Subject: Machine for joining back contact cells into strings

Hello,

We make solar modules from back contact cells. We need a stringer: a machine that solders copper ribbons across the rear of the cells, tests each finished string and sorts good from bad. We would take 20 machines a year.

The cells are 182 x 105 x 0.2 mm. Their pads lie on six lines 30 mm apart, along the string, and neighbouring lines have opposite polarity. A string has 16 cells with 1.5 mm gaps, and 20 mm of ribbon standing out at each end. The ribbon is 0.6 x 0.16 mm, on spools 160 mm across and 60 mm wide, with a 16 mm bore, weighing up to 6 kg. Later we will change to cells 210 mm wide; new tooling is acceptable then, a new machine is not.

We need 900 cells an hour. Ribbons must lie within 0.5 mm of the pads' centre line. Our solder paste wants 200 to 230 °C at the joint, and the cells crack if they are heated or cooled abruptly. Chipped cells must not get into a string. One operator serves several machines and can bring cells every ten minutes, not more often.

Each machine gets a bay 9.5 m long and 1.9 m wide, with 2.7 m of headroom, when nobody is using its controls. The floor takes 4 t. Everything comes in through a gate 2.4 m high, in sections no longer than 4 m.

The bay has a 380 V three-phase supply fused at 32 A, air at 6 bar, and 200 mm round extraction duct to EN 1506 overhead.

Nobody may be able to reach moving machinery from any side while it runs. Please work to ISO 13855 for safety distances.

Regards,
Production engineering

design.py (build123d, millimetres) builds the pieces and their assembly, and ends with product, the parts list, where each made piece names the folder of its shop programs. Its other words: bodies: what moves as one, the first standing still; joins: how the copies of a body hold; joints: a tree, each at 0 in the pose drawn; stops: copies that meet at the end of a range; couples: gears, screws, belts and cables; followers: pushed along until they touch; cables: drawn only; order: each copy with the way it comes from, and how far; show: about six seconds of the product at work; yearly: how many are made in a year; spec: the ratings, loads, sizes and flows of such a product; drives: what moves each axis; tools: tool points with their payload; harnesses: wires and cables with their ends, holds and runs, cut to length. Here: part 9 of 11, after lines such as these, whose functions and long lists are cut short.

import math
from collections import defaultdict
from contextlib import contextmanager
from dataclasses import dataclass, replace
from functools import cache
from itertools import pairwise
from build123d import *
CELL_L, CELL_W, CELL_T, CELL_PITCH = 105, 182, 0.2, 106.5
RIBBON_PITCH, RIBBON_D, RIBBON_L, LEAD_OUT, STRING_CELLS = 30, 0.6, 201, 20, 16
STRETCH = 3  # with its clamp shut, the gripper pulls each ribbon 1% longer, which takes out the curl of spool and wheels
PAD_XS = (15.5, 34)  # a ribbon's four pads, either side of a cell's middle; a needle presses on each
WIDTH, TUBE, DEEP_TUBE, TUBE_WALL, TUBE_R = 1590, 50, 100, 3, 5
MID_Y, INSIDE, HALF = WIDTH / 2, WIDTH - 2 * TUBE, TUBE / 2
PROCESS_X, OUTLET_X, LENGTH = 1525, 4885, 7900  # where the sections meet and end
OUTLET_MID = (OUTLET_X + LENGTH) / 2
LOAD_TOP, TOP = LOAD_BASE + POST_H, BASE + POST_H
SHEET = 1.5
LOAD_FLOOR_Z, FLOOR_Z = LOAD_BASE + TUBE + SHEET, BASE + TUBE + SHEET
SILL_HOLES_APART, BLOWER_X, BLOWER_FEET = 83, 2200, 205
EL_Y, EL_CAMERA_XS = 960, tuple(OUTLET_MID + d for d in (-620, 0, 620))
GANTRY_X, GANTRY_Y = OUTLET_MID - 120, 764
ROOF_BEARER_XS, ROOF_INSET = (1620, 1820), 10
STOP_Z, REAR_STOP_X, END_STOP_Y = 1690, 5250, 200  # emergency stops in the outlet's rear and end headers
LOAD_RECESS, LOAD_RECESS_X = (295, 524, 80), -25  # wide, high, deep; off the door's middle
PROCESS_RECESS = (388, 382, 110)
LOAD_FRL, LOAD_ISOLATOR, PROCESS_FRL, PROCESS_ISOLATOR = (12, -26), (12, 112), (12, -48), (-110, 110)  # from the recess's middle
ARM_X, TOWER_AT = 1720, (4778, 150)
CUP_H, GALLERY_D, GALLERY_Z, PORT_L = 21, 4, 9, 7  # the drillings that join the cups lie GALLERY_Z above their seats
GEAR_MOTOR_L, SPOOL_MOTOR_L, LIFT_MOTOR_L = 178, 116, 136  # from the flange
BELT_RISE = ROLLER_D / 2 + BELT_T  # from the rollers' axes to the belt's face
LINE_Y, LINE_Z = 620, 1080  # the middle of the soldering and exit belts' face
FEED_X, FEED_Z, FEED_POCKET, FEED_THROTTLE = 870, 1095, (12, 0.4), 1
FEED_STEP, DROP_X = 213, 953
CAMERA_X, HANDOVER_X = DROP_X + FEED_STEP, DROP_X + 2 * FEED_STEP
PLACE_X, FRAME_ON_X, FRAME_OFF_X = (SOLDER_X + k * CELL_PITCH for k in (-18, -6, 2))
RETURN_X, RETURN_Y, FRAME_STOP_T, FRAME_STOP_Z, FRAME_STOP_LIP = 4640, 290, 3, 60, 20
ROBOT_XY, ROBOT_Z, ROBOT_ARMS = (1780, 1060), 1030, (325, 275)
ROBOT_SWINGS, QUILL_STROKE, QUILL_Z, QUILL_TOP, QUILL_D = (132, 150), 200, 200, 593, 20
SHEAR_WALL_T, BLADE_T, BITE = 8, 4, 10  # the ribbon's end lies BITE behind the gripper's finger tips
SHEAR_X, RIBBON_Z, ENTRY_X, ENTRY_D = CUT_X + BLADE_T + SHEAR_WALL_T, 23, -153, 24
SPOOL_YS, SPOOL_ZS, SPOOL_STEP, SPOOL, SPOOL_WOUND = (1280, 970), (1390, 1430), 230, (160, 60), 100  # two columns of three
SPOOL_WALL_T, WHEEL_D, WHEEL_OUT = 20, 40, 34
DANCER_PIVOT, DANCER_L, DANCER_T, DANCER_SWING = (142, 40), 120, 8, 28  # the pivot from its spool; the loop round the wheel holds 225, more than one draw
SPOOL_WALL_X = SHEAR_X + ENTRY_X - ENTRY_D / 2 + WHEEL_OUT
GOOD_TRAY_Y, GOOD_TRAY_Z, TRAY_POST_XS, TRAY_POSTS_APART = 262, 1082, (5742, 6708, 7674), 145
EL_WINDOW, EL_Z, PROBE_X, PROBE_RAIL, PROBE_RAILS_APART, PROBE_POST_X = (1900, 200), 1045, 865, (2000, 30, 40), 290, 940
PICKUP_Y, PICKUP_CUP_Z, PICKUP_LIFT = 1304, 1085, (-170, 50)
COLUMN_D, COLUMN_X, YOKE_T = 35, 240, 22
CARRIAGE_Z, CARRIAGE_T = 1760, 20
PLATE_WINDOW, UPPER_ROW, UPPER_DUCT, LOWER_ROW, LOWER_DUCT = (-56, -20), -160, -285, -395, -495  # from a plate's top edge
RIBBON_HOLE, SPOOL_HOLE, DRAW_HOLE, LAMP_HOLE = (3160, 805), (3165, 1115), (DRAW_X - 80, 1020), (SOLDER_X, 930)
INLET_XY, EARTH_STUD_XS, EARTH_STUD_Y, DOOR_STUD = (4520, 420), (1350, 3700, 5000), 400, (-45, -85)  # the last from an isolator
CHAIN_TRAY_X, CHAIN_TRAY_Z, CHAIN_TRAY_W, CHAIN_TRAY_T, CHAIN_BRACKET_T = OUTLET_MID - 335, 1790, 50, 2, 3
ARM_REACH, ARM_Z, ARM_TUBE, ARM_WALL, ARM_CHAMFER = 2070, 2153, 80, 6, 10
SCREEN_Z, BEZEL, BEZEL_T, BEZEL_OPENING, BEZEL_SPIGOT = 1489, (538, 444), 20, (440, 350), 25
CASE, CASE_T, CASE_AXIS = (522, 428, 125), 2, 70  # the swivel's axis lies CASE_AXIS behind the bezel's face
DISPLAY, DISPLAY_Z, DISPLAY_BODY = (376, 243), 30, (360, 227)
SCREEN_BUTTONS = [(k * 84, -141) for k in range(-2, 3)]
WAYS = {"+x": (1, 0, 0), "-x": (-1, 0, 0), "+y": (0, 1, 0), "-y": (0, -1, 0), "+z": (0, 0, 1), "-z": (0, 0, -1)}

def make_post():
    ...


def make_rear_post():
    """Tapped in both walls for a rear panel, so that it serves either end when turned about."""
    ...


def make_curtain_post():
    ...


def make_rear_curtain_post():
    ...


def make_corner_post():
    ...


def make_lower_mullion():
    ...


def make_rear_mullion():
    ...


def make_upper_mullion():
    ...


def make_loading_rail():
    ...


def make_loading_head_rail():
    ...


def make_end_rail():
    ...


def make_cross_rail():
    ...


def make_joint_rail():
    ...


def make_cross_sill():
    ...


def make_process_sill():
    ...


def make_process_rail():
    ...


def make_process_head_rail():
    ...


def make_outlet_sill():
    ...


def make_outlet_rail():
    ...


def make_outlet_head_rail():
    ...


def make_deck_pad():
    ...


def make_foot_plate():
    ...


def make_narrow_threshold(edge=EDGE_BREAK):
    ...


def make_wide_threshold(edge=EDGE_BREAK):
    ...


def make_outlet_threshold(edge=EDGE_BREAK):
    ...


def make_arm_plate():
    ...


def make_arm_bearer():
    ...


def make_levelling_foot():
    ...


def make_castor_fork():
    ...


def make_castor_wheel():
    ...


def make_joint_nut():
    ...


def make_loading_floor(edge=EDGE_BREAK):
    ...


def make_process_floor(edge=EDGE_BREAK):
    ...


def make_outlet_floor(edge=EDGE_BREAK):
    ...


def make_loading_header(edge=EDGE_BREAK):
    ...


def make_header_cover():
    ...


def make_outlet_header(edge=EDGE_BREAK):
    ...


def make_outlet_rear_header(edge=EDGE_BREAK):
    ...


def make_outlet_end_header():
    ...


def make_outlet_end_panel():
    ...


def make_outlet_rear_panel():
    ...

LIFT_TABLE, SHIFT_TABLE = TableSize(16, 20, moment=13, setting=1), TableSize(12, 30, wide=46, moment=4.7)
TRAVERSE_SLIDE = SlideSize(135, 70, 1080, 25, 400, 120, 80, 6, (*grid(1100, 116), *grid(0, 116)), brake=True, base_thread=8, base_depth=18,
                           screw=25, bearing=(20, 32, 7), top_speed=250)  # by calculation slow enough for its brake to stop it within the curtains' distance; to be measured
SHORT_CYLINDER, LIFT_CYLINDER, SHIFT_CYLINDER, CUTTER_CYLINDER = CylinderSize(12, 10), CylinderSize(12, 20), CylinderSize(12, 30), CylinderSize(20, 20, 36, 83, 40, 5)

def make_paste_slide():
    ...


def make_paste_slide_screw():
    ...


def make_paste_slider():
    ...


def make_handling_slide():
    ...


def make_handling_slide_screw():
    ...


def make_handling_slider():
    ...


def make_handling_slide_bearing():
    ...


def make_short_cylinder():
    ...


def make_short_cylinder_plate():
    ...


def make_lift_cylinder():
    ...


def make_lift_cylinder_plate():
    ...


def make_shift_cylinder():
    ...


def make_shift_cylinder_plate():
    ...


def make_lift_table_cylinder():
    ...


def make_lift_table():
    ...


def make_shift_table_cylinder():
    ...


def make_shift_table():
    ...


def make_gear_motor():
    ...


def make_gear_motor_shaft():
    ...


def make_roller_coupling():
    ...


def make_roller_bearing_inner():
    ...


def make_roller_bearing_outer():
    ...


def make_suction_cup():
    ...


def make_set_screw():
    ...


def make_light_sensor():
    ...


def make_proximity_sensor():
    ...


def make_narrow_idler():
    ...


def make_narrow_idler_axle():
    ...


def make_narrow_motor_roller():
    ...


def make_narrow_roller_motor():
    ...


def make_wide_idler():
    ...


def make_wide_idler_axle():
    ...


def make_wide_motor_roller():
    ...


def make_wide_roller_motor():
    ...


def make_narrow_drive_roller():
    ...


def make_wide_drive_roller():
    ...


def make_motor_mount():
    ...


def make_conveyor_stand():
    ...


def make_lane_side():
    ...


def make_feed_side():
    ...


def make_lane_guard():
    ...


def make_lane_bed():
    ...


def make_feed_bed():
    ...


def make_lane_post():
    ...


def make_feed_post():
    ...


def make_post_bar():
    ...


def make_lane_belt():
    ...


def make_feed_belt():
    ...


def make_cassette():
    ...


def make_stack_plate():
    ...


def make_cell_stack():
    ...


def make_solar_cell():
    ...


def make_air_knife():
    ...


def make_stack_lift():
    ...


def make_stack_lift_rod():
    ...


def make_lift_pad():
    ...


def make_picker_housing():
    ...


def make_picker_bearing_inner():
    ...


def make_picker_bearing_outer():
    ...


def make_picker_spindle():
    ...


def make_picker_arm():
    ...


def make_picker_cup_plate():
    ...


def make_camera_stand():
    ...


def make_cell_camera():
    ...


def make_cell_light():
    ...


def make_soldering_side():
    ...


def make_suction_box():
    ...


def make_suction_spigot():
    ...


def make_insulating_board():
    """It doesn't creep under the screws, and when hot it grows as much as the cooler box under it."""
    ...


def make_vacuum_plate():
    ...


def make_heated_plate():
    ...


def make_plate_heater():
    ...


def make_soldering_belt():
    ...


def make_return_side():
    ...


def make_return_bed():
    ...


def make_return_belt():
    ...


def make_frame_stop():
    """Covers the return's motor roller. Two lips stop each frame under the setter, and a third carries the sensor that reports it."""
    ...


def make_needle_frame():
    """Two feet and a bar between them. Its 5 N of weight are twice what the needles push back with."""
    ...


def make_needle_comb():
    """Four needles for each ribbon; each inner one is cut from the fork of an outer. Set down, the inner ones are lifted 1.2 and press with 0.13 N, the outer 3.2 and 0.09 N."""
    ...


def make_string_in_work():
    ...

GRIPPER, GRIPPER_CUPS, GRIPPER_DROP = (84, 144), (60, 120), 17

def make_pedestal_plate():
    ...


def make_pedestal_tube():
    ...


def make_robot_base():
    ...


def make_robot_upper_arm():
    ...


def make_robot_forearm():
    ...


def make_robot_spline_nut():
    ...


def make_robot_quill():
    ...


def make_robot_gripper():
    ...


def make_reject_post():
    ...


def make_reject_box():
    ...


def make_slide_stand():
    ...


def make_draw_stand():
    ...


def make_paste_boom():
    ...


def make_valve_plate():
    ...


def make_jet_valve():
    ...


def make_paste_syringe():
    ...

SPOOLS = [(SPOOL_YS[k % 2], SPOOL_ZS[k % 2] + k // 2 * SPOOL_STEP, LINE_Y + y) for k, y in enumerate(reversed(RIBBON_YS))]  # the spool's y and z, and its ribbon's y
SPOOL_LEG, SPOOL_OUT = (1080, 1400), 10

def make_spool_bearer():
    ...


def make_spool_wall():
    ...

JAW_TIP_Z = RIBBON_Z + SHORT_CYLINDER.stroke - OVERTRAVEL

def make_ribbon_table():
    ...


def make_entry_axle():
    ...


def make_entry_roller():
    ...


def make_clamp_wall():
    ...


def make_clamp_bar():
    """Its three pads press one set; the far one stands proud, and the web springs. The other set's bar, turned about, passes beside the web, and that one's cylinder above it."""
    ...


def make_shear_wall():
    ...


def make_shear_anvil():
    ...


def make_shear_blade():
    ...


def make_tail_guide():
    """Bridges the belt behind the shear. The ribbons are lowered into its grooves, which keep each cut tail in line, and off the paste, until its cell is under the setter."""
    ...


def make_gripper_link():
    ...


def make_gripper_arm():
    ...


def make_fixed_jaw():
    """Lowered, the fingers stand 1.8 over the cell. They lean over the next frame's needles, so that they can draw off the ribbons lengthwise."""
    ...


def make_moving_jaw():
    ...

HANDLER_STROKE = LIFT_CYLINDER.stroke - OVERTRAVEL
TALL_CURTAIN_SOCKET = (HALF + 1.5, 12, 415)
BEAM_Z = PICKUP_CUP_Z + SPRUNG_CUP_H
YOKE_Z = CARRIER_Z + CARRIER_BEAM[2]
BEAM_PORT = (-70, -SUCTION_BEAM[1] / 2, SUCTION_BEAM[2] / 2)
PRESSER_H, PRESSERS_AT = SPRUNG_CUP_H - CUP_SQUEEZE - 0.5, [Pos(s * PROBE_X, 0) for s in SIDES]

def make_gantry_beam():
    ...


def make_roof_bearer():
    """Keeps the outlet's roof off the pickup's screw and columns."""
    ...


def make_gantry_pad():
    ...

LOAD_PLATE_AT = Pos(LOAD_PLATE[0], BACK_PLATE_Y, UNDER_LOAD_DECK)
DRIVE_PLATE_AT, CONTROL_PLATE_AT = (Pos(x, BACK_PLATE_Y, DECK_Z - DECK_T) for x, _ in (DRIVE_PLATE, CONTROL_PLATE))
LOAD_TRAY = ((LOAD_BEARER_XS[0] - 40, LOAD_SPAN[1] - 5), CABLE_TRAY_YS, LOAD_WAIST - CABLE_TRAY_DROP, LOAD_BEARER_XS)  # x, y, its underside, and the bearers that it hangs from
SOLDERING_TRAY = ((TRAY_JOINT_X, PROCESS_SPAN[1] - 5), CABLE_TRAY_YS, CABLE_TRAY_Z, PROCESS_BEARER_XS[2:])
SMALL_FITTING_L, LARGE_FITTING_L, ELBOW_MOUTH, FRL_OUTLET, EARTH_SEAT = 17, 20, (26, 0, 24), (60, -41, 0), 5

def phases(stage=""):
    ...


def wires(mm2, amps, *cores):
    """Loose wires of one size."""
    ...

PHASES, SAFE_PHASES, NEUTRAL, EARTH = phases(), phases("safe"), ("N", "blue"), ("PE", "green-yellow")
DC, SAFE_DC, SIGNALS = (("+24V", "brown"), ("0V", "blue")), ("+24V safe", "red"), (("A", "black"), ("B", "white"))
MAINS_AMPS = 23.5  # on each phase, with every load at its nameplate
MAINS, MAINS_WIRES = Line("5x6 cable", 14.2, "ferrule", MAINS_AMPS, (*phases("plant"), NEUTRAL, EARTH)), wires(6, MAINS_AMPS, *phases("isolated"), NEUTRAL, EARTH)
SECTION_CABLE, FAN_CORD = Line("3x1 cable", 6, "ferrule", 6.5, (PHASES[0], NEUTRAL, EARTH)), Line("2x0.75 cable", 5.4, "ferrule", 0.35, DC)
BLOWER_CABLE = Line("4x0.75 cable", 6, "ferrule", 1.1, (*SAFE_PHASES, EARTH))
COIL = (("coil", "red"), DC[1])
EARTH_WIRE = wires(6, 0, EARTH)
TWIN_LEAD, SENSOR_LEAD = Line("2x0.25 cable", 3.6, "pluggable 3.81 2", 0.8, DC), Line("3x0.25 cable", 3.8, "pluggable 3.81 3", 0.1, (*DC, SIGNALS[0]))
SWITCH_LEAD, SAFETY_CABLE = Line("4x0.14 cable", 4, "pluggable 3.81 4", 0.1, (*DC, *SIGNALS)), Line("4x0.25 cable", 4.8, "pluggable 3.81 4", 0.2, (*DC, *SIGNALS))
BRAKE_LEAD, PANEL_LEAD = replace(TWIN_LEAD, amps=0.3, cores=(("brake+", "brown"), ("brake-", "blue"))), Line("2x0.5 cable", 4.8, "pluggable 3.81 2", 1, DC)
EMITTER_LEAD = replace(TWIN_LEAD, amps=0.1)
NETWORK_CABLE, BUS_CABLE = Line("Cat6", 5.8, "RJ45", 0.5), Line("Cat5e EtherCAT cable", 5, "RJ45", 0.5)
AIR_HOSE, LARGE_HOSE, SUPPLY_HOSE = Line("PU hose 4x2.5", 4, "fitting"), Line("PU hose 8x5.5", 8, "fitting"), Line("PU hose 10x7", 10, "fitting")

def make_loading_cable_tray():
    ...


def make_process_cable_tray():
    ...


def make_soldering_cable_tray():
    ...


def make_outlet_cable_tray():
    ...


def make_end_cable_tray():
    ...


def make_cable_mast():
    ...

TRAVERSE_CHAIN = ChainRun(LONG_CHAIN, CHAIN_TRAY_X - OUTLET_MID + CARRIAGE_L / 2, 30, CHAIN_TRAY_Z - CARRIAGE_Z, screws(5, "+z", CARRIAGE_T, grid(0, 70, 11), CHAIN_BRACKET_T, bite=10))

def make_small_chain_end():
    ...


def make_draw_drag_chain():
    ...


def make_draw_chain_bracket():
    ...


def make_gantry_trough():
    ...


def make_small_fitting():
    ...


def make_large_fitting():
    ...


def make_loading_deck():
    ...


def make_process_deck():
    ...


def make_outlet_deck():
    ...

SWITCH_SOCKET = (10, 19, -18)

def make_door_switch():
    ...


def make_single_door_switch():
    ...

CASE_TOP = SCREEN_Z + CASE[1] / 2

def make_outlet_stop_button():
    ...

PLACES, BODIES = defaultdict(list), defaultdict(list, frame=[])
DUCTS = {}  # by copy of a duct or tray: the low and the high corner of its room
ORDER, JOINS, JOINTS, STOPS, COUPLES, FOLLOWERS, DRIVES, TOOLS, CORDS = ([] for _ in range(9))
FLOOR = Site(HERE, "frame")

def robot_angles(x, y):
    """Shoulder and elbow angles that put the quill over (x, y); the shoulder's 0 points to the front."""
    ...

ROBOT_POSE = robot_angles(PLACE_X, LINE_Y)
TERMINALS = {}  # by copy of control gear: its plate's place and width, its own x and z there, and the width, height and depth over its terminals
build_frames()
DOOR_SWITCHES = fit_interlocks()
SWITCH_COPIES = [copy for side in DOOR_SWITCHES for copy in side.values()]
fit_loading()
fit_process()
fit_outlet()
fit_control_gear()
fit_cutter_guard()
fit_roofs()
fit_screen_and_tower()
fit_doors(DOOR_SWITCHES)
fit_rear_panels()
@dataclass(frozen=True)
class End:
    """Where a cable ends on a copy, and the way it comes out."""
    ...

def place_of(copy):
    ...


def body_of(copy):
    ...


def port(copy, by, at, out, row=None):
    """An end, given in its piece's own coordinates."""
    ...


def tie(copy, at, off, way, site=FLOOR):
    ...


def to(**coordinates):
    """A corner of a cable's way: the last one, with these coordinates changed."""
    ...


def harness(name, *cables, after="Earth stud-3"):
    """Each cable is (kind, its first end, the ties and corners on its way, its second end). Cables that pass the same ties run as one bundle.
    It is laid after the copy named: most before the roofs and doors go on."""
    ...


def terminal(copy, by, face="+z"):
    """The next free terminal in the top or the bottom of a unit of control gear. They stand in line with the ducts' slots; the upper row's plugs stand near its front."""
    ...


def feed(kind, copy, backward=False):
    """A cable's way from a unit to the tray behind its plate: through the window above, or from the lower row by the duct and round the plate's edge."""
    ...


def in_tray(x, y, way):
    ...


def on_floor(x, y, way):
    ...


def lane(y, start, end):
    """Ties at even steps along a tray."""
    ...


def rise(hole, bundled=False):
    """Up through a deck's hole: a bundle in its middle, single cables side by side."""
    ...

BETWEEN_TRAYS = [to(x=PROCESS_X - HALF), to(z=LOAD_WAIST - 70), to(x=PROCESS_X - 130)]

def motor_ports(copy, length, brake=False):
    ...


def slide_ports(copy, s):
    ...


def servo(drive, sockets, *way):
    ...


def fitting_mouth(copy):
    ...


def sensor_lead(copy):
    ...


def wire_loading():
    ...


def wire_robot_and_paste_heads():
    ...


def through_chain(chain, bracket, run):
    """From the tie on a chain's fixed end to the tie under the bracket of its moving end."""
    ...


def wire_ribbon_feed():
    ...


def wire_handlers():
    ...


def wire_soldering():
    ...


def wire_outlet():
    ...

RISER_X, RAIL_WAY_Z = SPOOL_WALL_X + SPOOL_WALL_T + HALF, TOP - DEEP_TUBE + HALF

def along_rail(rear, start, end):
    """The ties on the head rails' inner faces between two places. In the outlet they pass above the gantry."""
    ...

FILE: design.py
def wire_overhead():
    face = SPOOL_WALL_X + SPOOL_WALL_T
    foot = [in_tray(SPOOL_HOLE[0] + 120, SPOOL_HOLE[1], "-x"), *rise(SPOOL_HOLE, True), *[tie("Spool wall-1", (face, SPOOL_LEG[0] + 18, z), "+x", "+z") for z in (940, 1190)]]
    ladder = [tie("Spool wall-1", (face, SPOOL_LEG[0] + 18, z - 100), "+x", "+z") for _, z, _ in SPOOLS[3::2]]
    front = [*foot, *ladder, *[tie("Spool bearer-1", (RISER_X, y, TOP - TUBE), "-z", "-y") for y in (880, 540, 190)]]
    rear = [*foot, *ladder, *[tie("Spool bearer-1", (RISER_X, y, TOP - TUBE), "-z", "+y") for y in (1210, 1400)]]
    cables = []
    for k, (y, z, _) in enumerate(SPOOLS):
        over_motor = [to(x=face + 45, y=y - 110, z=z + 55), to(y=y + 50)] if k in (2, 4) else []
        cables.append((*feed(SENSOR_LEAD, "Remote io-2"), *foot, *ladder[:k // 2], *over_motor, sensor_lead(f"Proximity sensor-{k + 2}")))

    def switch(number, toward):
        """The socket on the side toward -x or +x."""
        return port(SWITCH_COPIES[number - 1], "M8 4", (toward * (1 if number <= 5 else -1) * SWITCH_SOCKET[0], *SWITCH_SOCKET[1:]), "+y")

    for side, riser in enumerate((front, rear)):
        for toward, numbers in ((-1, (3, 2, 1)), (1, (4, 5))):  # two strings of switches in series on each side
            last = None
            for number in (n + 5 * side for n in numbers):
                socket = switch(number, -toward)
                source = [SAFETY_CABLE, last] if last else [*feed(SAFETY_CABLE, "Safety relay-1"), *riser]
                cables.append((*source, *along_rail(side, last.at[0] if last else RISER_X, socket.at[0]), socket))
                last = switch(number, toward)
    for n, (x, up) in enumerate(((OUTLET_X + HALF, "+z"), (LENGTH - HALF, "-z")), 1):
        cables.append((*feed(SAFETY_CABLE, "Safety relay-1"), *front, *along_rail(0, RISER_X, x), to(x=x - 70), to(y=TUBE + 15, z=1850), to(z=1620), tie(f"Curtain post-{n}", (x, TUBE, 1520), "+y", "-z"),
                       port(f"Light curtain-{n}", "M8 4", (0, 22, WAYS[up][2] * 165), up)))
    cables.append((*feed(SWITCH_LEAD, "Remote io-2"), *front, *along_rail(0, RISER_X, TOWER_AT[0]), port("Tower foot-1", "M8 4", (0, 0, 0), "-z")))

    cables += servo(4, slide_ports("Traverse slide-1", TRAVERSE_SLIDE), *rear, *along_rail(1, RISER_X, GANTRY_X), to(x=CHAIN_TRAY_X - 70, y=WIDTH - 80, z=CHAIN_TRAY_Z + 40), to(x=GANTRY_X + 170, z=CHAIN_TRAY_Z + 30), to(y=WIDTH - 55, z=CHAIN_TRAY_Z + 84))
    bracket, yoke_z = "Traverse chain bracket-1", YOKE_Z + YOKE_T
    pickup = [*front, *along_rail(0, RISER_X, CHAIN_TRAY_X), to(x=CHAIN_TRAY_X - 40), to(x=CHAIN_TRAY_X, y=150, z=CHAIN_TRAY_Z + 60),
              *[tie("Gantry trough-1", (CHAIN_TRAY_X, y, CHAIN_TRAY_Z), "+z", "+y") for y in (280, 540)], *through_chain("Long drag chain-1", bracket, TRAVERSE_CHAIN), to(y=PICKUP_Y - 130),
              to(x=OUTLET_MID - COLUMN_X - 10, z=CARRIAGE_Z + 115), tie("Pickup carriage-1", (OUTLET_MID - COLUMN_X, PICKUP_Y - 55, CARRIAGE_Z + CARRIAGE_T / 2), "-y", "-z"),
              to(z=CARRIAGE_Z - 80), to(x=OUTLET_MID - 480, z=yoke_z + 130), to(y=PICKUP_Y - 30, z=yoke_z + 10), tie("Pickup yoke-1", (OUTLET_MID - 200, PICKUP_Y - 27, yoke_z), "+z", "+x")]
    cables += servo(4, motor_ports("Lift motor-1", LIFT_MOTOR_L, brake=True), *pickup)
    cables.append((*feed(LARGE_HOSE, "Valve island-2"), *pickup, to(x=OUTLET_MID + BEAM_PORT[0], y=PICKUP_Y - 100), fitting_mouth("Large fitting-3")))

    drop, way_z, ceiling = ARM_X - ARM_REACH, ARM_Z - 14, ARM_Z + ARM_TUBE / 2 - ARM_WALL
    arm = [*front, *along_rail(0, RISER_X, ARM_X), *[tie("Arm bearer-1", (ROOF_BEARER_XS[1], y, TOP - TUBE), "-z", "+y") for y in (230, 620)], to(x=ARM_X, y=MID_Y, z=TOP - 75), to(z=way_z),
           to(x=ARM_X - 120), *[tie("Arm beam-1", (x, MID_Y, ceiling), "-z", "-x") for x in (ARM_X - 300, ARM_X - ARM_REACH / 2, drop + 300)], to(x=drop + 120, z=way_z), to(x=drop), to(z=CASE_TOP - 30),
           tie("Screen case-1", (drop, MID_Y - CASE_AXIS + BEZEL_T + CASE[2] - CASE_T, SCREEN_Z + 60), "-y", "-z")]
    cables.append((*feed(NETWORK_CABLE, "Vision computer-1"), *arm, to(x=drop + 42, z=SCREEN_Z - 150), port("Touch panel-1", "RJ45", (42, 38, 6 - DISPLAY_BODY[1] / 2), "-z")))
    cables.append((*feed(SAFETY_CABLE, "Safety relay-1"), *arm, to(y=MID_Y + 50, z=SCREEN_Z - 60), port("Stop button-1", "ferrule", (0, 48, 0), "+y")))
    cables.append((*feed(PANEL_LEAD, "Remote io-2"), *arm, to(x=drop - 42, z=SCREEN_Z - 150), port("Touch panel-1", PANEL_LEAD.plug, (-42, 38, 6 - DISPLAY_BODY[1] / 2), "-z")))
    cables.append((*feed(SAFETY_CABLE, "Safety relay-1"), *rear, *along_rail(1, RISER_X, REAR_STOP_X), to(x=REAR_STOP_X, y=WIDTH - 95, z=STOP_Z + 150), port("Outlet stop button-1", "lead", (0, 48, 0), "+y")))
    cables.append((*feed(SAFETY_CABLE, "Safety relay-1"), *front, *along_rail(0, RISER_X, LENGTH), to(x=LENGTH - 95, y=END_STOP_Y, z=STOP_Z + 150), port("Outlet stop button-2", "lead", (0, 48, 0), "+y")))
    for n, (kind, source, side) in enumerate(((SAFETY_CABLE, "Safety relay-1", 1), *[(EMITTER_LEAD, "Remote io-2", 1)] * 2, (SAFETY_CABLE, "Safety relay-1", 0)), 1):  # both emitters at the corner
        socket = port(f"Tall light curtain-{n}", "M8 4", (*TALL_CURTAIN_SOCKET[:2], TALL_CURTAIN_SOCKET[2] * (1 if n % 2 else -1)), "+x")
        x, y, z = Vector(socket.at) + Vector(socket.way) * 70
        past_gantry = [to(x=CHAIN_TRAY_X, z=RAIL_WAY_Z + TUBE), *along_rail(side, GANTRY_X, x)] * (x > GANTRY_X)
        inside = to(x=min(x, LENGTH - 75), y=min(y, WIDTH - 75), z=RAIL_WAY_Z - 70)
        cables.append((*feed(kind, source), *(front, rear)[side], *along_rail(side, RISER_X, min(x, GANTRY_X)), *past_gantry, inside, to(z=z), to(x=x, y=y), socket))
    harness("Overhead", *cables, after="Tower foot-1")
    for n, x in enumerate((x for x, _ in SCREEN_BUTTONS if x), 1):
        harness(f"Screen button {n}", (TWIN_LEAD, port("Touch panel-1", TWIN_LEAD.plug, (0.9 * x, 55, -80), "+y"), port(f"Screen button-{n}", "lead", (0, 40, 0), "+y")),
                after=f"Screen button-{n}")


# ---- Supplies
def link(name, kind, source, source_face, load, load_face):
    """Between two units on one plate, by the duct toward which their faces look. It is wired on the bench."""
    plate, _, _, z, *_ = TERMINALS[source]
    level = plate.position.Z + (LOWER_DUCT if z != UPPER_ROW and source_face == "-z" else UPPER_DUCT)
    last_duct = max(duct for duct, (low, high) in DUCTS.items() if "duct" in duct and low[0] < plate.position.X < high[0])
    harness(name, (kind, terminal(source, kind.plug, source_face), to(z=level), terminal(load, kind.plug, load_face)), after=last_duct)


def hinge_of(copy):
    return next(joint["at"][0] for joint in JOINTS if joint["moves"] == body_of(copy))


def hinge_tie(copy, y, way, inward=90):
    """The tie on the floor behind the hinge of the door that carries a copy."""
    return on_floor(round(hinge_of(copy) + math.copysign(inward, place_of(copy).position.X - hinge_of(copy))), y, way)

def wire_supplies():
    """PE runs from terminal row to terminal row and to each load, and never through a breaker or contactor."""
    mains, drives, loading = "Terminal row-3", "Terminal row-2", "Terminal row-1"
    heat, motion = phases("safe heat"), phases("safe drives")
    control = (("L3 control", "grey"), ("N control", "blue"))
    loading_in, loading_fused, loading_safe = (("L1 loading", "brown"), NEUTRAL), (("L1 fused", "brown"), ("N fused", "blue")), (("L1 loading safe", "brown"), ("N loading safe", "blue"))

    def isolator(n, x, by="lead"):
        return port(f"Isolator-{n}", by, (x, 0, 0), "+y", "+z")

    def from_below(kind, row):
        return [kind, terminal(row, kind.plug, "-z"), to(z=(LOAD_FLOOR_Z if row == loading else FLOOR_Z) + kind.d / 2 + 1)]

    def door_loop(end, behind):
        """From the floor up beside the hinge, with slack for the door to open, and along the top of its recess."""
        held, (x, wall, z), edge = hinge_tie(end.on, 310 - behind, "-y", 40 + behind), end.at, hinge_of(end.on)
        piece, top = ("Loading", z - LOAD_ISOLATOR[1] + LOAD_RECESS[1] / 2) if x < PROCESS_X else ("Process", z - PROCESS_ISOLATOR[1] + PROCESS_RECESS[1] / 2)
        side = math.copysign(1, x - edge)
        carried = tie(f"{piece} recess-1", (edge + side * (wall + 20), wall - 50 + behind, top + SHEET), "+z", "+x" if side > 0 else "-x")
        up = [to(y=held.at[1] - 70, z=held.at[2] + 30), to(y=wall + 90, z=top - 110)] if x < PROCESS_X else [to(y=held.at[1] - 110, z=held.at[2] + 80), to(y=wall + 190, z=top - 110)]
        return [held, *up, to(x=edge + side * behind, y=wall + 50, z=top + 25), carried,
                to(x=x - side * 35, y=wall + 20, z=top + 15), to(y=wall + 120), to(x=x, z=z), end]

    harness("Mains inlet", (MAINS, End("Inlet gland-1", "open", (*INLET_XY, FLOOR_Z - 25), WAYS["+z"], WAYS["+x"]), to(z=FLOOR_Z + 130), to(x=INLET_XY[0] + 110), to(x=INLET_XY[0] + 160, z=FLOOR_Z + 20),
                            *door_loop(isolator(2, -13, "ferrule"), 0)), after="Isolator-2")
    harness("Mains to terminals", (*from_below(MAINS_WIRES, mains), to(y=INLET_XY[1] + 60), *[on_floor(INLET_XY[0] - d, INLET_XY[1] + 60, "+x") for d in (550, 200)],
                                   to(x=INLET_XY[0] + 60), *door_loop(isolator(2, 13), 30)), after="Isolator-2")
    harness("Mains to loading", (*from_below(SECTION_CABLE, mains), to(y=470), *[on_floor(x, 470, "-x") for x in range(3600, 399, -400)], *door_loop(isolator(1, 13), 0)), after="Isolator-1")
    harness("Loading terminals", (*from_below(replace(SECTION_CABLE, cores=(*loading_in, EARTH)), loading), to(y=400), to(x=142), *door_loop(isolator(1, -13), 30)), after="Isolator-1")
    for n, mm2 in enumerate((2.5, 6), 1):
        harness(f"Door earth {n}", (wires(mm2, 0, EARTH), port(f"Isolator-{n}", "ferrule", (0, 0, -8), "+y", "+z"), port(f"Earth stud-{n + 3}", "ring M6", (0, 0, EARTH_SEAT), "+x", "+z")),
                after=f"Isolator-{n}")
    for n, row in enumerate((loading, loading, drives, drives, mains), 1):
        fan, held = port(f"Filter fan-{n}", "lead", (0, 40, -61.5), "-z"), hinge_tie(f"Filter fan-{n}", 140, "-y")
        harness(f"Fan {n}", (*from_below(FAN_CORD, row), to(y=260 - 12 * n), held, to(y=75), to(x=2 * fan.at[0] - held.at[0], z=held.at[2] + 30), fan), after=fan.on)
    harness("Blower", (*from_below(BLOWER_CABLE, mains), to(y=1100), *[on_floor(x, 1100, "-x") for x in range(3700, 2499, -400)], to(x=BLOWER_X + 220), to(y=EL_Y - 30, z=FLOOR_Z + 212),
                       port("Vacuum blower-1", "lead", (40, -30, 212), "+x")))
    for n, (row, x) in enumerate(zip((loading, mains, mains), EARTH_STUD_XS), 1):
        toward = "-x" if x > place_of(row).position.X else "+x"
        harness(f"Frame earth {n}", (*from_below(EARTH_WIRE, row), to(y=EARTH_STUD_Y - 40), port(f"Earth stud-{n}", "ring M6", (0, 0, EARTH_SEAT), toward, "+z")))
    for n, (x, side) in enumerate(((LOAD_TRAY[0][0], -1), (SOLDERING_TRAY[0][1], 1)), 1):
        elbow, held = port(f"Air elbow-{n}", "fitting", ELBOW_MOUTH, "+x"), hinge_tie(f"Air elbow-{n}", 260, "-y", 110)
        harness(f"Air supply {n}", (*feed(SUPPLY_HOSE, f"Valve island-{n}"), in_tray(x - side * 100, 620, "+x" if side > 0 else "-x"), to(x=x + side * 45), to(z=held.at[2] + 60),
                                    to(x=held.at[0], y=held.at[1] + 150, z=held.at[2] + 20), held, to(y=held.at[1] - 90, z=held.at[2] + 70), to(y=held.at[1] + 60, z=FLOOR_Z + 350),
                                    to(x=elbow.at[0], y=elbow.at[1] + 130, z=elbow.at[2] + 20), elbow), after=f"Isolator-{n}")

    for name, kind, *units in (
            ("Main breaker in", wires(6, MAINS_AMPS, *phases("isolated")), mains, "+z", "Main breaker-1", "+z"),
            ("Main breaker out", wires(6, MAINS_AMPS, *PHASES), "Main breaker-1", "-z", mains, "-z"),
            ("Mains to contactors", wires(6, MAINS_AMPS, *PHASES, DC[0]), mains, "+z", "Safety contactor-2", "+z"),
            ("Contactors in series", wires(6, MAINS_AMPS, *phases("between"), ("+24V between", "red")), "Safety contactor-2", "-z", "Safety contactor-3", "-z"),
            ("Contactors to terminals", wires(6, MAINS_AMPS, *SAFE_PHASES, SAFE_DC), "Safety contactor-3", "+z", mains, "+z"),
            ("Heat breaker", wires(6, 12.3, *SAFE_PHASES), mains, "+z", "Circuit breaker-2", "+z"), ("Heat to terminals", wires(2.5, 12.3, *heat), "Circuit breaker-2", "-z", mains, "-z"),
            ("Heater supply", wires(2.5, 12.3, *heat, NEUTRAL, EARTH), mains, "+z", "Heater controller-1", "-z"),
            ("Control breaker", wires(2.5, 5, PHASES[2], NEUTRAL), mains, "+z", "Control breaker-2", "+z"),
            ("Control supply", wires(1.5, 2.3, *control), "Control breaker-2", "-z", "Power supply-2", "-z"), ("Control supply earth", wires(2.5, 0, EARTH), mains, "-z", "Power supply-2", "-z"),
            ("Probe supply", wires(1.5, 2.7, *control), "Control breaker-2", "-z", "Probe supply-1", "-z"), ("Probe supply earth", wires(2.5, 0, EARTH), mains, "-z", "Probe supply-1", "-z"),
            ("Process 24 V", wires(4, 18.3, *DC), "Power supply-2", "+z", mains, "+z"),
            *[(f"{name} 24 V", wires(1.5, amps, *DC), mains, "+z", unit, "-z")
              for name, amps, unit in (("Process I/O", 4, "Remote io-2"), ("Safety relay", 1, "Safety relay-1"), ("Controller", 0.5, "Machine controller-1"), ("Heater controller", 0.4, "Heater controller-1"))],
            *[(f"Contactor coil {n}", wires(0.75, 0.3, *COIL), "Safety relay-1", "-z", f"Safety contactor-{n}", "+z") for n in (2, 3)],
            ("Bus to heaters", BUS_CABLE, "Machine controller-1", "-z", "Heater controller-1", "-z"), ("Bus to process I/O", BUS_CABLE, "Heater controller-1", "-z", "Remote io-2", "-z"),
            ("Drive breaker in", wires(4, 10, *SAFE_PHASES), drives, "+z", "Circuit breaker-1", "+z"), ("Drive breaker out", wires(2.5, 10, *motion), "Circuit breaker-1", "+z", drives, "+z"),
            ("Robot supply", wires(2.5, 4.8, motion[2], NEUTRAL, EARTH), drives, "+z", "Robot controller-1", "+z"),
            *[(f"Servo supply {n}", wires(2.5, amps, phase, NEUTRAL, EARTH), drives, "+z", f"Servo drive-{n}", "-z") for n, amps, phase in ((2, 1.8, motion[1]), (3, 3, motion[0]), (4, 7, motion[1]))],
            *[(f"Brake 24 V {n}", wires(0.75, amps, SAFE_DC, DC[1]), drives, "+z", f"Servo drive-{n}", "-z") for n, amps in ((3, 0.3), (4, 0.6))],
            ("Spool drive 24 V", wires(1.5, 6, *DC, SAFE_DC), drives, "+z", "Stepper drive-2", "-z"), ("Process valves 24 V", wires(0.75, 1, *DC, SAFE_DC), drives, "+z", "Valve island-2", "-z"),
            ("Vision 24 V", wires(1.5, 3.8, *DC), drives, "+z", "Vision computer-1", "+z"),
            *[(f"Bus to {b.lower()}", BUS_CABLE, a, "-z", b, "-z") for a, b in pairwise(("Valve island-2", "Servo drive-4", "Servo drive-3", "Servo drive-2", "Stepper drive-2"))],
            ("Bus to robot", BUS_CABLE, "Stepper drive-2", "-z", "Robot controller-1", "+z"), ("Bus to vision", BUS_CABLE, "Robot controller-1", "+z", "Vision computer-1", "+z"),
            ("Loading breaker", wires(1.5, 6.5, *loading_in), loading, "+z", "Control breaker-1", "+z"),
            ("Loading contactor", wires(1.5, 5.3, *loading_fused), "Control breaker-1", "-z", "Safety contactor-1", "-z"),
            ("Servo supply 1", wires(1.5, 5.3, *loading_safe), "Safety contactor-1", "+z", "Servo drive-1", "-z"), ("Servo earth 1", wires(2.5, 0, EARTH), loading, "+z", "Servo drive-1", "-z"),
            ("Loading supply", wires(1.5, 1.2, *loading_fused), "Control breaker-1", "-z", "Power supply-1", "-z"), ("Loading supply earth", wires(2.5, 0, EARTH), loading, "-z", "Power supply-1", "-z"),
            ("Loading 24 V", wires(4, 9, *DC), "Power supply-1", "+z", loading, "+z"), ("Loading I/O 24 V", wires(1.5, 2, *DC), loading, "-z", "Remote io-1", "-z"),
            ("Loading 24 V to contactor", wires(1.5, 6, DC[0]), loading, "-z", "Safety contactor-1", "-z"), ("Loading safe 24 V", wires(1.5, 6, SAFE_DC), "Safety contactor-1", "+z", loading, "+z"),
            ("Lift drive 24 V", wires(1.5, 5, *DC, SAFE_DC), loading, "+z", "Stepper drive-1", "-z"), ("Loading valves 24 V", wires(0.75, 1, *DC, SAFE_DC), loading, "+z", "Valve island-1", "-z"),
            *[(f"Bus to {b.lower()}", BUS_CABLE, a, "-z", b, "-z") for a, b in pairwise(("Servo drive-1", "Valve island-1", "Stepper drive-1"))],
            ("Bus to loading I/O", BUS_CABLE, "Stepper drive-1", "-z", "Remote io-1", "+z")):
        link(name, kind, *units)
    for name, kind in (("Drive supply", wires(4, 10, *SAFE_PHASES, NEUTRAL, EARTH)), ("Drive plate 24 V", wires(2.5, 12.3, *DC, SAFE_DC))):
        harness(name, (kind, terminal(mains, kind.plug), to(z=CONTROL_PLATE_AT.position.Z + UPPER_DUCT), terminal(drives, kind.plug)))
    for name, kind, source, load in (("Contactor coil 1", replace(TWIN_LEAD, amps=0.3, cores=COIL), "Safety relay-1", "Safety contactor-1"),
                                     ("Bus to drive plate", BUS_CABLE, "Machine controller-1", "Valve island-2"), ("Bus to loading plate", BUS_CABLE, "Machine controller-1", "Servo drive-1")):
        onward = [*lane(530 + 90 * (kind is BUS_CABLE), 3500, 1700), *BETWEEN_TRAYS] * (TERMINALS[load][0] == LOAD_PLATE_AT)
        harness(name, (*feed(kind, source), *onward, *feed(kind, load, backward=True)))


wire_loading()
wire_robot_and_paste_heads()
wire_ribbon_feed()
wire_handlers()
wire_soldering()
wire_outlet()
wire_overhead()
wire_supplies()


def belt_turn(travel):
    return round(math.degrees(travel / BELT_RISE), 1)


def robot_over(x, y, turn=0):
    shoulder, elbow = (angle - drawn for angle, drawn in zip(robot_angles(x, y), ROBOT_POSE))
    return {"robot shoulder": round(shoulder, 2), "robot elbow": round(elbow, 2), "robot wrist": round(turn - shoulder - elbow, 2)}


def paste_at(x, y):
    return {f"paste {number} {axis}": value for number in (1, 2) for axis, value in (("x", x), ("y", y))}


def dancers(angle):
    return {f"dancer {number}": angle for number in DRAWN_SET}


ROBOT_CUP_Z = ROBOT_Z + QUILL_Z - GRIPPER_DROP - CUP_H
ACROSS, DRAWN_SET, GRIPPED = RETURN_Y - LINE_Y, (2, 4, 6), JAW_TIP_Z - RIBBON_Z - 0.2
SHOW = [
    {"move": {"front ribbon clamp": GRIPPED, "rear ribbon clamp": GRIPPED, "shear slide": -SHIFT_CYLINDER.stroke}, "seconds": 0.2},
    {"move": {**robot_over(HANDOVER_X, MID_Y), **paste_at(-PAD_XS[1], -75), "picker 1": -90, "ribbon draw": -RIBBON_L,
              **dancers(-DANCER_SWING + 2), "lamp lift": -50, "lane 1": belt_turn(100), "lane 2": belt_turn(100), "frame setter stroke": HANDLER_STROKE, "frame lifter": ACROSS, "string lift": 40, "string traverse": LINE_Y - PICKUP_Y}, "seconds": 3.5},
    {"move": {"robot quill": FEED_Z + 0.5 - ROBOT_CUP_Z, **paste_at(PAD_XS[1], -75), "picker 1 stroke": 20, "gripper jaw": GRIPPED, "front ribbon clamp": 0, "frame setter stroke": 0,
              "frame lifter stroke": HANDLER_STROKE, "string lift": LINE_Z + 0.5 - PICKUP_CUP_Z}, "seconds": 0.5},
    {"move": {"robot quill": 0, **paste_at(PAD_XS[1], -15), "picker 1 stroke": 0, "ribbon draw": 0, "frame lifter stroke": 0, "string lift": 40, "stack lift 1": CELL_T,
              **dancers(DANCER_SWING - 4)}, "seconds": 0.8},
    {"move": {"front ribbon clamp": GRIPPED, "shear slide": 0}, "seconds": 0.15},
    {"move": {"ribbon draw": STRETCH}, "seconds": 0.1},
    {"move": {**robot_over(PLACE_X, LINE_Y, 180), **paste_at(-PAD_XS[1], -15), "picker 1": 90, "ribbon draw": 0, "gripper lift": LIFT_TABLE.stroke - LIFT_TABLE.setting, "frame lifter": 0,
              **dancers(-DANCER_SWING + 2), **{f"spool {number}": round(math.degrees(2 * RIBBON_L / SPOOL_WOUND)) for number in DRAWN_SET}, "string traverse": EL_Y - PICKUP_Y}, "seconds": 1.7},
    {"move": {"robot quill": LINE_Z + 0.5 - ROBOT_CUP_Z, **paste_at(-PAD_XS[1], 45), "picker 1 stroke": 20, "frame setter": ACROSS, "gripper jaw": 0,
              "string lift": EL_Z + 0.2 + PRESSER_H - BEAM_Z}, "seconds": 0.6},
    {"move": {"ribbon draw": BITE + 1}, "seconds": 0.1},
    {"move": {"robot quill": 0, **paste_at(PAD_XS[1], 45), "picker 1 stroke": 0, "picker 2": -90, "frame setter stroke": HANDLER_STROKE, "string cutter": 20, "lamp lift": 0, "string lift": 40}, "seconds": 0.6},
    {"move": {**paste_at(0, 0), "frame setter stroke": 0, "ribbon shear": 10, "string cutter": 0, "gripper lift": 0, "picker 2 stroke": 20}, "seconds": 0.4},
    {"move": {"soldering belt": belt_turn(CELL_PITCH), "feed belt": belt_turn(FEED_STEP), "exit belt": belt_turn(CELL_PITCH), "frame return": belt_turn(CELL_PITCH), "frame setter": 0,
              "ribbon shear": 0, "ribbon draw": 0, "gripper shift": -SHIFT_TABLE.stroke, "picker 1": 0, "picker 2 stroke": 0, "robot wrist": 0, "string traverse": GOOD_TRAY_Y - PICKUP_Y}, "seconds": 3.5},
    {"move": {"string lift": GOOD_TRAY_Z + 0.5 - PICKUP_CUP_Z, "picker 2": 90, "stack lift 2": CELL_T}, "seconds": 0.6},
]

if __name__ == "__main__":
    assembly = Compound(children=[
        *[at * make_post() for at in PLACES["Post"]],  # Post
        *[at * make_rear_post() for at in PLACES["Rear post"]],  # Rear post
        *[at * make_joint_rail() for at in PLACES["Joint rail"]],  # Joint rail
        *[at * make_cross_rail() for at in PLACES["Cross rail"]],  # Cross rail
        *[at * make_process_sill() for at in PLACES["Process sill"]],  # Process sill
        *[at * make_lower_mullion() for at in PLACES["Lower mullion"]],  # Lower mullion
        *[at * make_process_rail() for at in PLACES["Process rail"]],  # Process rail
        *[at * make_upper_mullion() for at in PLACES["Upper mullion"]],  # Upper mullion
        *[at * make_process_head_rail() for at in PLACES["Process head rail"]],  # Process head rail
        *[at * make_narrow_threshold() for at in PLACES["Narrow threshold"]],  # Narrow threshold
        *[at * make_wide_threshold() for at in PLACES["Wide threshold"]],  # Wide threshold
        *[at * make_rear_mullion() for at in PLACES["Rear mullion"]],  # Rear mullion
        *[at * make_cross_sill() for at in PLACES["Cross sill"]],  # Cross sill
        *[at * make_deck_pad() for at in PLACES["Deck pad"]],  # Deck pad
        *[at * make_process_cable_tray() for at in PLACES["Process cable tray"]],  # Process cable tray
        *[at * make_soldering_cable_tray() for at in PLACES["Soldering cable tray"]],  # Soldering cable tray
        *[at * make_arm_bearer() for at in PLACES["Arm bearer"]],  # Arm bearer
        *[at * make_arm_plate() for at in PLACES["Arm plate"]],  # Arm plate
        *[at * make_spool_bearer() for at in PLACES["Spool bearer"]],  # Spool bearer
        *[at * make_foot_plate() for at in PLACES["Foot plate"]],  # Foot plate
        *[at * make_process_floor() for at in PLACES["Process floor"]],  # Process floor
        *[at * make_levelling_foot() for at in PLACES["Levelling foot"]],  # Levelling foot
        *[at * make_castor_fork() for at in PLACES["Castor fork"]],  # Castor fork
        *[at * make_castor_wheel() for at in PLACES["Castor wheel"]],  # Castor wheel
        *[at * make_process_deck() for at in PLACES["Process deck"]],  # Process deck
        *[at * make_corner_post() for at in PLACES["Corner post"]],  # Corner post
        *[at * make_end_rail() for at in PLACES["End rail"]],  # End rail
        *[at * make_loading_rail() for at in PLACES["Loading rail"]],  # Loading rail
        *[at * make_loading_head_rail() for at in PLACES["Loading head rail"]],  # Loading head rail
        *[at * make_loading_cable_tray() for at in PLACES["Loading cable tray"]],  # Loading cable tray
        *[at * make_loading_floor() for at in PLACES["Loading floor"]],  # Loading floor
        *[at * make_loading_header() for at in PLACES["Loading header"]],  # Loading header
        *[at * make_header_cover() for at in PLACES["Header cover"]],  # Header cover
        *[at * make_loading_deck() for at in PLACES["Loading deck"]],  # Loading deck
        *[at * make_curtain_post() for at in PLACES["Curtain post"]],  # Curtain post
        *[at * make_rear_curtain_post() for at in PLACES["Rear curtain post"]],  # Rear curtain post
        *[at * make_outlet_sill() for at in PLACES["Outlet sill"]],  # Outlet sill
        *[at * make_outlet_rail() for at in PLACES["Outlet rail"]],  # Outlet rail
        *[at * make_outlet_head_rail() for at in PLACES["Outlet head rail"]],  # Outlet head rail
        *[at * make_outlet_threshold() for at in PLACES["Outlet threshold"]],  # Outlet threshold
        *[at * make_outlet_cable_tray() for at in PLACES["Outlet cable tray"]],  # Outlet cable tray
        *[at * make_end_cable_tray() for at in PLACES["End cable tray"]],  # End cable tray
        *[at * make_gantry_beam() for at in PLACES["Gantry beam"]],  # Gantry beam
        *[at * make_gantry_pad() for at in PLACES["Gantry pad"]],  # Gantry pad
        *[at * make_roof_bearer() for at in PLACES["Roof bearer"]],  # Roof bearer
        *[at * make_gantry_trough() for at in PLACES["Gantry trough"]],  # Gantry trough
        *[at * make_outlet_floor() for at in PLACES["Outlet floor"]],  # Outlet floor
        *[at * make_outlet_header() for at in PLACES["Outlet header"]],  # Outlet header
        *[at * make_outlet_rear_header() for at in PLACES["Outlet rear header"]],  # Outlet rear header
        *[at * make_outlet_end_header() for at in PLACES["Outlet end header"]],  # Outlet end header
        *[at * make_outlet_end_panel() for at in PLACES["Outlet end panel"]],  # Outlet end panel
        *[at * make_outlet_rear_panel() for at in PLACES["Outlet rear panel"]],  # Outlet rear panel
        *[at * make_outlet_deck() for at in PLACES["Outlet deck"]],  # Outlet deck
        *[at * make_joint_nut() for at in PLACES["Joint nut"]],  # Joint nut
        *[at * make_outlet_stop_button() for at in PLACES["Outlet stop button"]],  # Outlet stop button
        *[at * make_door_switch() for at in PLACES["Door switch"]],  # Door switch
        *[at * make_single_door_switch() for at in PLACES["Single door switch"]],  # Single door switch
        *[at * make_post_bar() for at in PLACES["Post bar"]],  # Post bar
        *[at * make_lane_bed() for at in PLACES["Lane bed"]],  # Lane bed
        *[at * make_lane_side() for at in PLACES["Lane side"]],  # Lane side
        *[at * make_narrow_idler_axle() for at in PLACES["Narrow idler axle"]],  # Narrow idler axle
        *[at * make_narrow_idler() for at in PLACES["Narrow idler"]],  # Narrow idler
        *[at * make_narrow_roller_motor() for at in PLACES["Narrow roller motor"]],  # Narrow roller motor
        *[at * make_narrow_motor_roller() for at in PLACES["Narrow motor roller"]],  # Narrow motor roller
        *[at * make_lane_belt() for at in PLACES["Lane belt"]],  # Lane belt
        *[at * make_lane_guard() for at in PLACES["Lane guard"]],  # Lane guard
        *[at * make_lane_post() for at in PLACES["Lane post"]],  # Lane post
        *[at * make_air_knife() for at in PLACES["Air knife"]],  # Air knife
        *[at * make_large_fitting() for at in PLACES["Large fitting"]],  # Large fitting
        *[at * make_light_sensor() for at in PLACES["Light sensor"]],  # Light sensor
        *[at * make_stack_lift() for at in PLACES["Stack lift"]],  # Stack lift
        *[at * make_stack_lift_rod() for at in PLACES["Stack lift rod"]],  # Stack lift rod
        *[at * make_lift_pad() for at in PLACES["Lift pad"]],  # Lift pad
        *[at * make_cassette() for at in PLACES["Cassette"]],  # Cassette
        *[at * make_stack_plate() for at in PLACES["Stack plate"]],  # Stack plate
        *[at * make_cell_stack() for at in PLACES["Cell stack"]],  # Cell stack
        *[at * make_feed_bed() for at in PLACES["Feed bed"]],  # Feed bed
        *[at * make_feed_side() for at in PLACES["Feed side"]],  # Feed side
        *[at * make_roller_bearing_outer() for at in PLACES["Roller bearing outer"]],  # Roller bearing outer
        *[at * make_roller_bearing_inner() for at in PLACES["Roller bearing inner"]],  # Roller bearing inner
        *[at * make_narrow_drive_roller() for at in PLACES["Narrow drive roller"]],  # Narrow drive roller
        *[at * make_feed_belt() for at in PLACES["Feed belt"]],  # Feed belt
        *[at * make_roller_coupling() for at in PLACES["Roller coupling"]],  # Roller coupling
        *[at * make_motor_mount() for at in PLACES["Motor mount"]],  # Motor mount
        *[at * make_gear_motor() for at in PLACES["Gear motor"]],  # Gear motor
        *[at * make_gear_motor_shaft() for at in PLACES["Gear motor shaft"]],  # Gear motor shaft
        *[at * make_feed_post() for at in PLACES["Feed post"]],  # Feed post
        *[at * make_small_fitting() for at in PLACES["Small fitting"]],  # Small fitting
        *[at * make_picker_housing() for at in PLACES["Picker housing"]],  # Picker housing
        *[at * make_picker_bearing_outer() for at in PLACES["Picker bearing outer"]],  # Picker bearing outer
        *[at * make_picker_bearing_inner() for at in PLACES["Picker bearing inner"]],  # Picker bearing inner
        *[at * make_picker_spindle() for at in PLACES["Picker spindle"]],  # Picker spindle
        *[at * make_set_screw() for at in PLACES["Set screw"]],  # Set screw
        *[at * make_picker_arm() for at in PLACES["Picker arm"]],  # Picker arm
        *[at * make_lift_cylinder() for at in PLACES["Lift cylinder"]],  # Lift cylinder
        *[at * make_lift_cylinder_plate() for at in PLACES["Lift cylinder plate"]],  # Lift cylinder plate
        *[at * make_picker_cup_plate() for at in PLACES["Picker cup plate"]],  # Picker cup plate
        *[at * make_suction_cup() for at in PLACES["Suction cup"]],  # Suction cup
        *[at * make_cable_mast() for at in PLACES["Cable mast"]],  # Cable mast
        *[at * make_camera_stand() for at in PLACES["Camera stand"]],  # Camera stand
        *[at * make_cell_light() for at in PLACES["Cell light"]],  # Cell light
        *[at * make_cell_camera() for at in PLACES["Cell camera"]],  # Cell camera
        *[at * make_conveyor_stand() for at in PLACES["Conveyor stand"]],  # Conveyor stand
        *[at * make_suction_box() for at in PLACES["Suction box"]],  # Suction box
        *[at * make_insulating_board() for at in PLACES["Insulating board"]],  # Insulating board
        *[at * make_vacuum_plate() for at in PLACES["Vacuum plate"]],  # Vacuum plate
        *[at * make_heated_plate() for at in PLACES["Heated plate"]],  # Heated plate
        *[at * make_soldering_side() for at in PLACES["Soldering side"]],  # Soldering side
        *[at * make_wide_idler_axle() for at in PLACES["Wide idler axle"]],  # Wide idler axle
        *[at * make_wide_idler() for at in PLACES["Wide idler"]],  # Wide idler
        *[at * make_wide_drive_roller() for at in PLACES["Wide drive roller"]],  # Wide drive roller
        *[at * make_soldering_belt() for at in PLACES["Soldering belt"]],  # Soldering belt
        *[at * make_return_bed() for at in PLACES["Return bed"]],  # Return bed
        *[at * make_return_side() for at in PLACES["Return side"]],  # Return side
        *[at * make_wide_roller_motor() for at in PLACES["Wide roller motor"]],  # Wide roller motor
        *[at * make_wide_motor_roller() for at in PLACES["Wide motor roller"]],  # Wide motor roller
        *[at * make_return_belt() for at in PLACES["Return belt"]],  # Return belt
        *[at * make_frame_stop() for at in PLACES["Frame stop"]],  # Frame stop
        *[at * make_proximity_sensor() for at in PLACES["Proximity sensor"]],  # Proximity sensor
        *[at * make_suction_spigot() for at in PLACES["Suction spigot"]],  # Suction spigot
        *[at * make_plate_heater() for at in PLACES["Plate heater"]],  # Plate heater
        *[at * make_string_in_work() for at in PLACES["String in work"]],  # String in work
        *[at * make_solar_cell() for at in PLACES["Solar cell"]],  # Solar cell
        *[at * make_needle_frame() for at in PLACES["Needle frame"]],  # Needle frame
        *[at * make_needle_comb() for at in PLACES["Needle comb"]],  # Needle comb
        *[at * make_pedestal_plate() for at in PLACES["Pedestal plate"]],  # Pedestal plate
        *[at * make_pedestal_tube() for at in PLACES["Pedestal tube"]],  # Pedestal tube
        *[at * make_robot_base() for at in PLACES["Robot base"]],  # Robot base
        *[at * make_robot_upper_arm() for at in PLACES["Robot upper arm"]],  # Robot upper arm
        *[at * make_robot_forearm() for at in PLACES["Robot forearm"]],  # Robot forearm
        *[at * make_robot_spline_nut() for at in PLACES["Robot spline nut"]],  # Robot spline nut
        *[at * make_robot_quill() for at in PLACES["Robot quill"]],  # Robot quill
        *[at * make_robot_gripper() for at in PLACES["Robot gripper"]],  # Robot gripper
        *[at * make_reject_post() for at in PLACES["Reject post"]],  # Reject post
        *[at * make_reject_box() for at in PLACES["Reject box"]],  # Reject box
        *[at * make_slide_stand() for at in PLACES["Slide stand"]],  # Slide stand
        *[at * make_paste_slide() for at in PLACES["Paste slide"]],  # Paste slide
        *[at * make_paste_slide_screw() for at in PLACES["Paste slide screw"]],  # Paste slide screw
        *[at * make_paste_slider() for at in PLACES["Paste slider"]],  # Paste slider
        *[at * make_paste_boom() for at in PLACES["Paste boom"]],  # Paste boom
        *[at * make_valve_plate() for at in PLACES["Valve plate"]],  # Valve plate
        *[at * make_jet_valve() for at in PLACES["Jet valve"]],  # Jet valve
        *[at * make_paste_syringe() for at in PLACES["Paste syringe"]],  # Paste syringe

        *[at * make_ribbon_table() for at in PLACES["Ribbon table"]],  # Ribbon table
        *[at * make_clamp_wall() for at in PLACES["Clamp wall"]],  # Clamp wall
        *[at * make_short_cylinder() for at in PLACES["Short cylinder"]],  # Short cylinder
        *[at * make_short_cylinder_plate() for at in PLACES["Short cylinder plate"]],  # Short cylinder plate
        *[at * make_clamp_bar() for at in PLACES["Clamp bar"]],  # Clamp bar
        *[at * make_entry_roller() for at in PLACES["Entry roller"]],  # Entry roller
        *[at * make_entry_axle() for at in PLACES["Entry axle"]],  # Entry axle
        *[at * make_shift_cylinder() for at in PLACES["Shift cylinder"]],  # Shift cylinder
        *[at * make_shift_cylinder_plate() for at in PLACES["Shift cylinder plate"]],  # Shift cylinder plate
        *[at * make_shear_wall() for at in PLACES["Shear wall"]],  # Shear wall
        *[at * make_shear_blade() for at in PLACES["Shear blade"]],  # Shear blade
        *[at * make_shear_anvil() for at in PLACES["Shear anvil"]],  # Shear anvil
        *[at * make_tail_guide() for at in PLACES["Tail guide"]],  # Tail guide
        *[at * make_draw_stand() for at in PLACES["Draw stand"]],  # Draw stand
        *[at * make_handling_slide() for at in PLACES["Handling slide"]],  # Handling slide
        *[at * make_handling_slide_screw() for at in PLACES["Handling slide screw"]],  # Handling slide screw
        *[at * make_handling_slider() for at in PLACES["Handling slider"]],  # Handling slider
        *[at * make_handling_slide_bearing() for at in PLACES["Handling slide bearing"]],  # Handling slide bearing
        *[at * make_lift_table_cylinder() for at in PLACES["Lift table cylinder"]],  # Lift table cylinder
        *[at * make_lift_table() for at in PLACES["Lift table"]],  # Lift table
        *[at * make_gripper_link() for at in PLACES["Gripper link"]],  # Gripper link
        *[at * make_shift_table_cylinder() for at in PLACES["Shift table cylinder"]],  # Shift table cylinder
        *[at * make_shift_table() for at in PLACES["Shift table"]],  # Shift table
        *[at * make_gripper_arm() for at in PLACES["Gripper arm"]],  # Gripper arm
        *[at * make_fixed_jaw() for at in PLACES["Fixed jaw"]],  # Fixed jaw
        *[at * make_moving_jaw() for at in PLACES["Moving jaw"]],  # Moving jaw
        *[at * make_draw_drag_chain() for at in PLACES["Draw drag chain"]],  # Draw drag chain
        *[at * make_small_chain_end() for at in PLACES["Small chain end"]],  # Small chain end
        *[at * make_draw_chain_bracket() for at in PLACES["Draw chain bracket"]],  # Draw chain bracket
        *[at * make_spool_wall() for at in PLACES["Spool wall"]],  # Spool wall
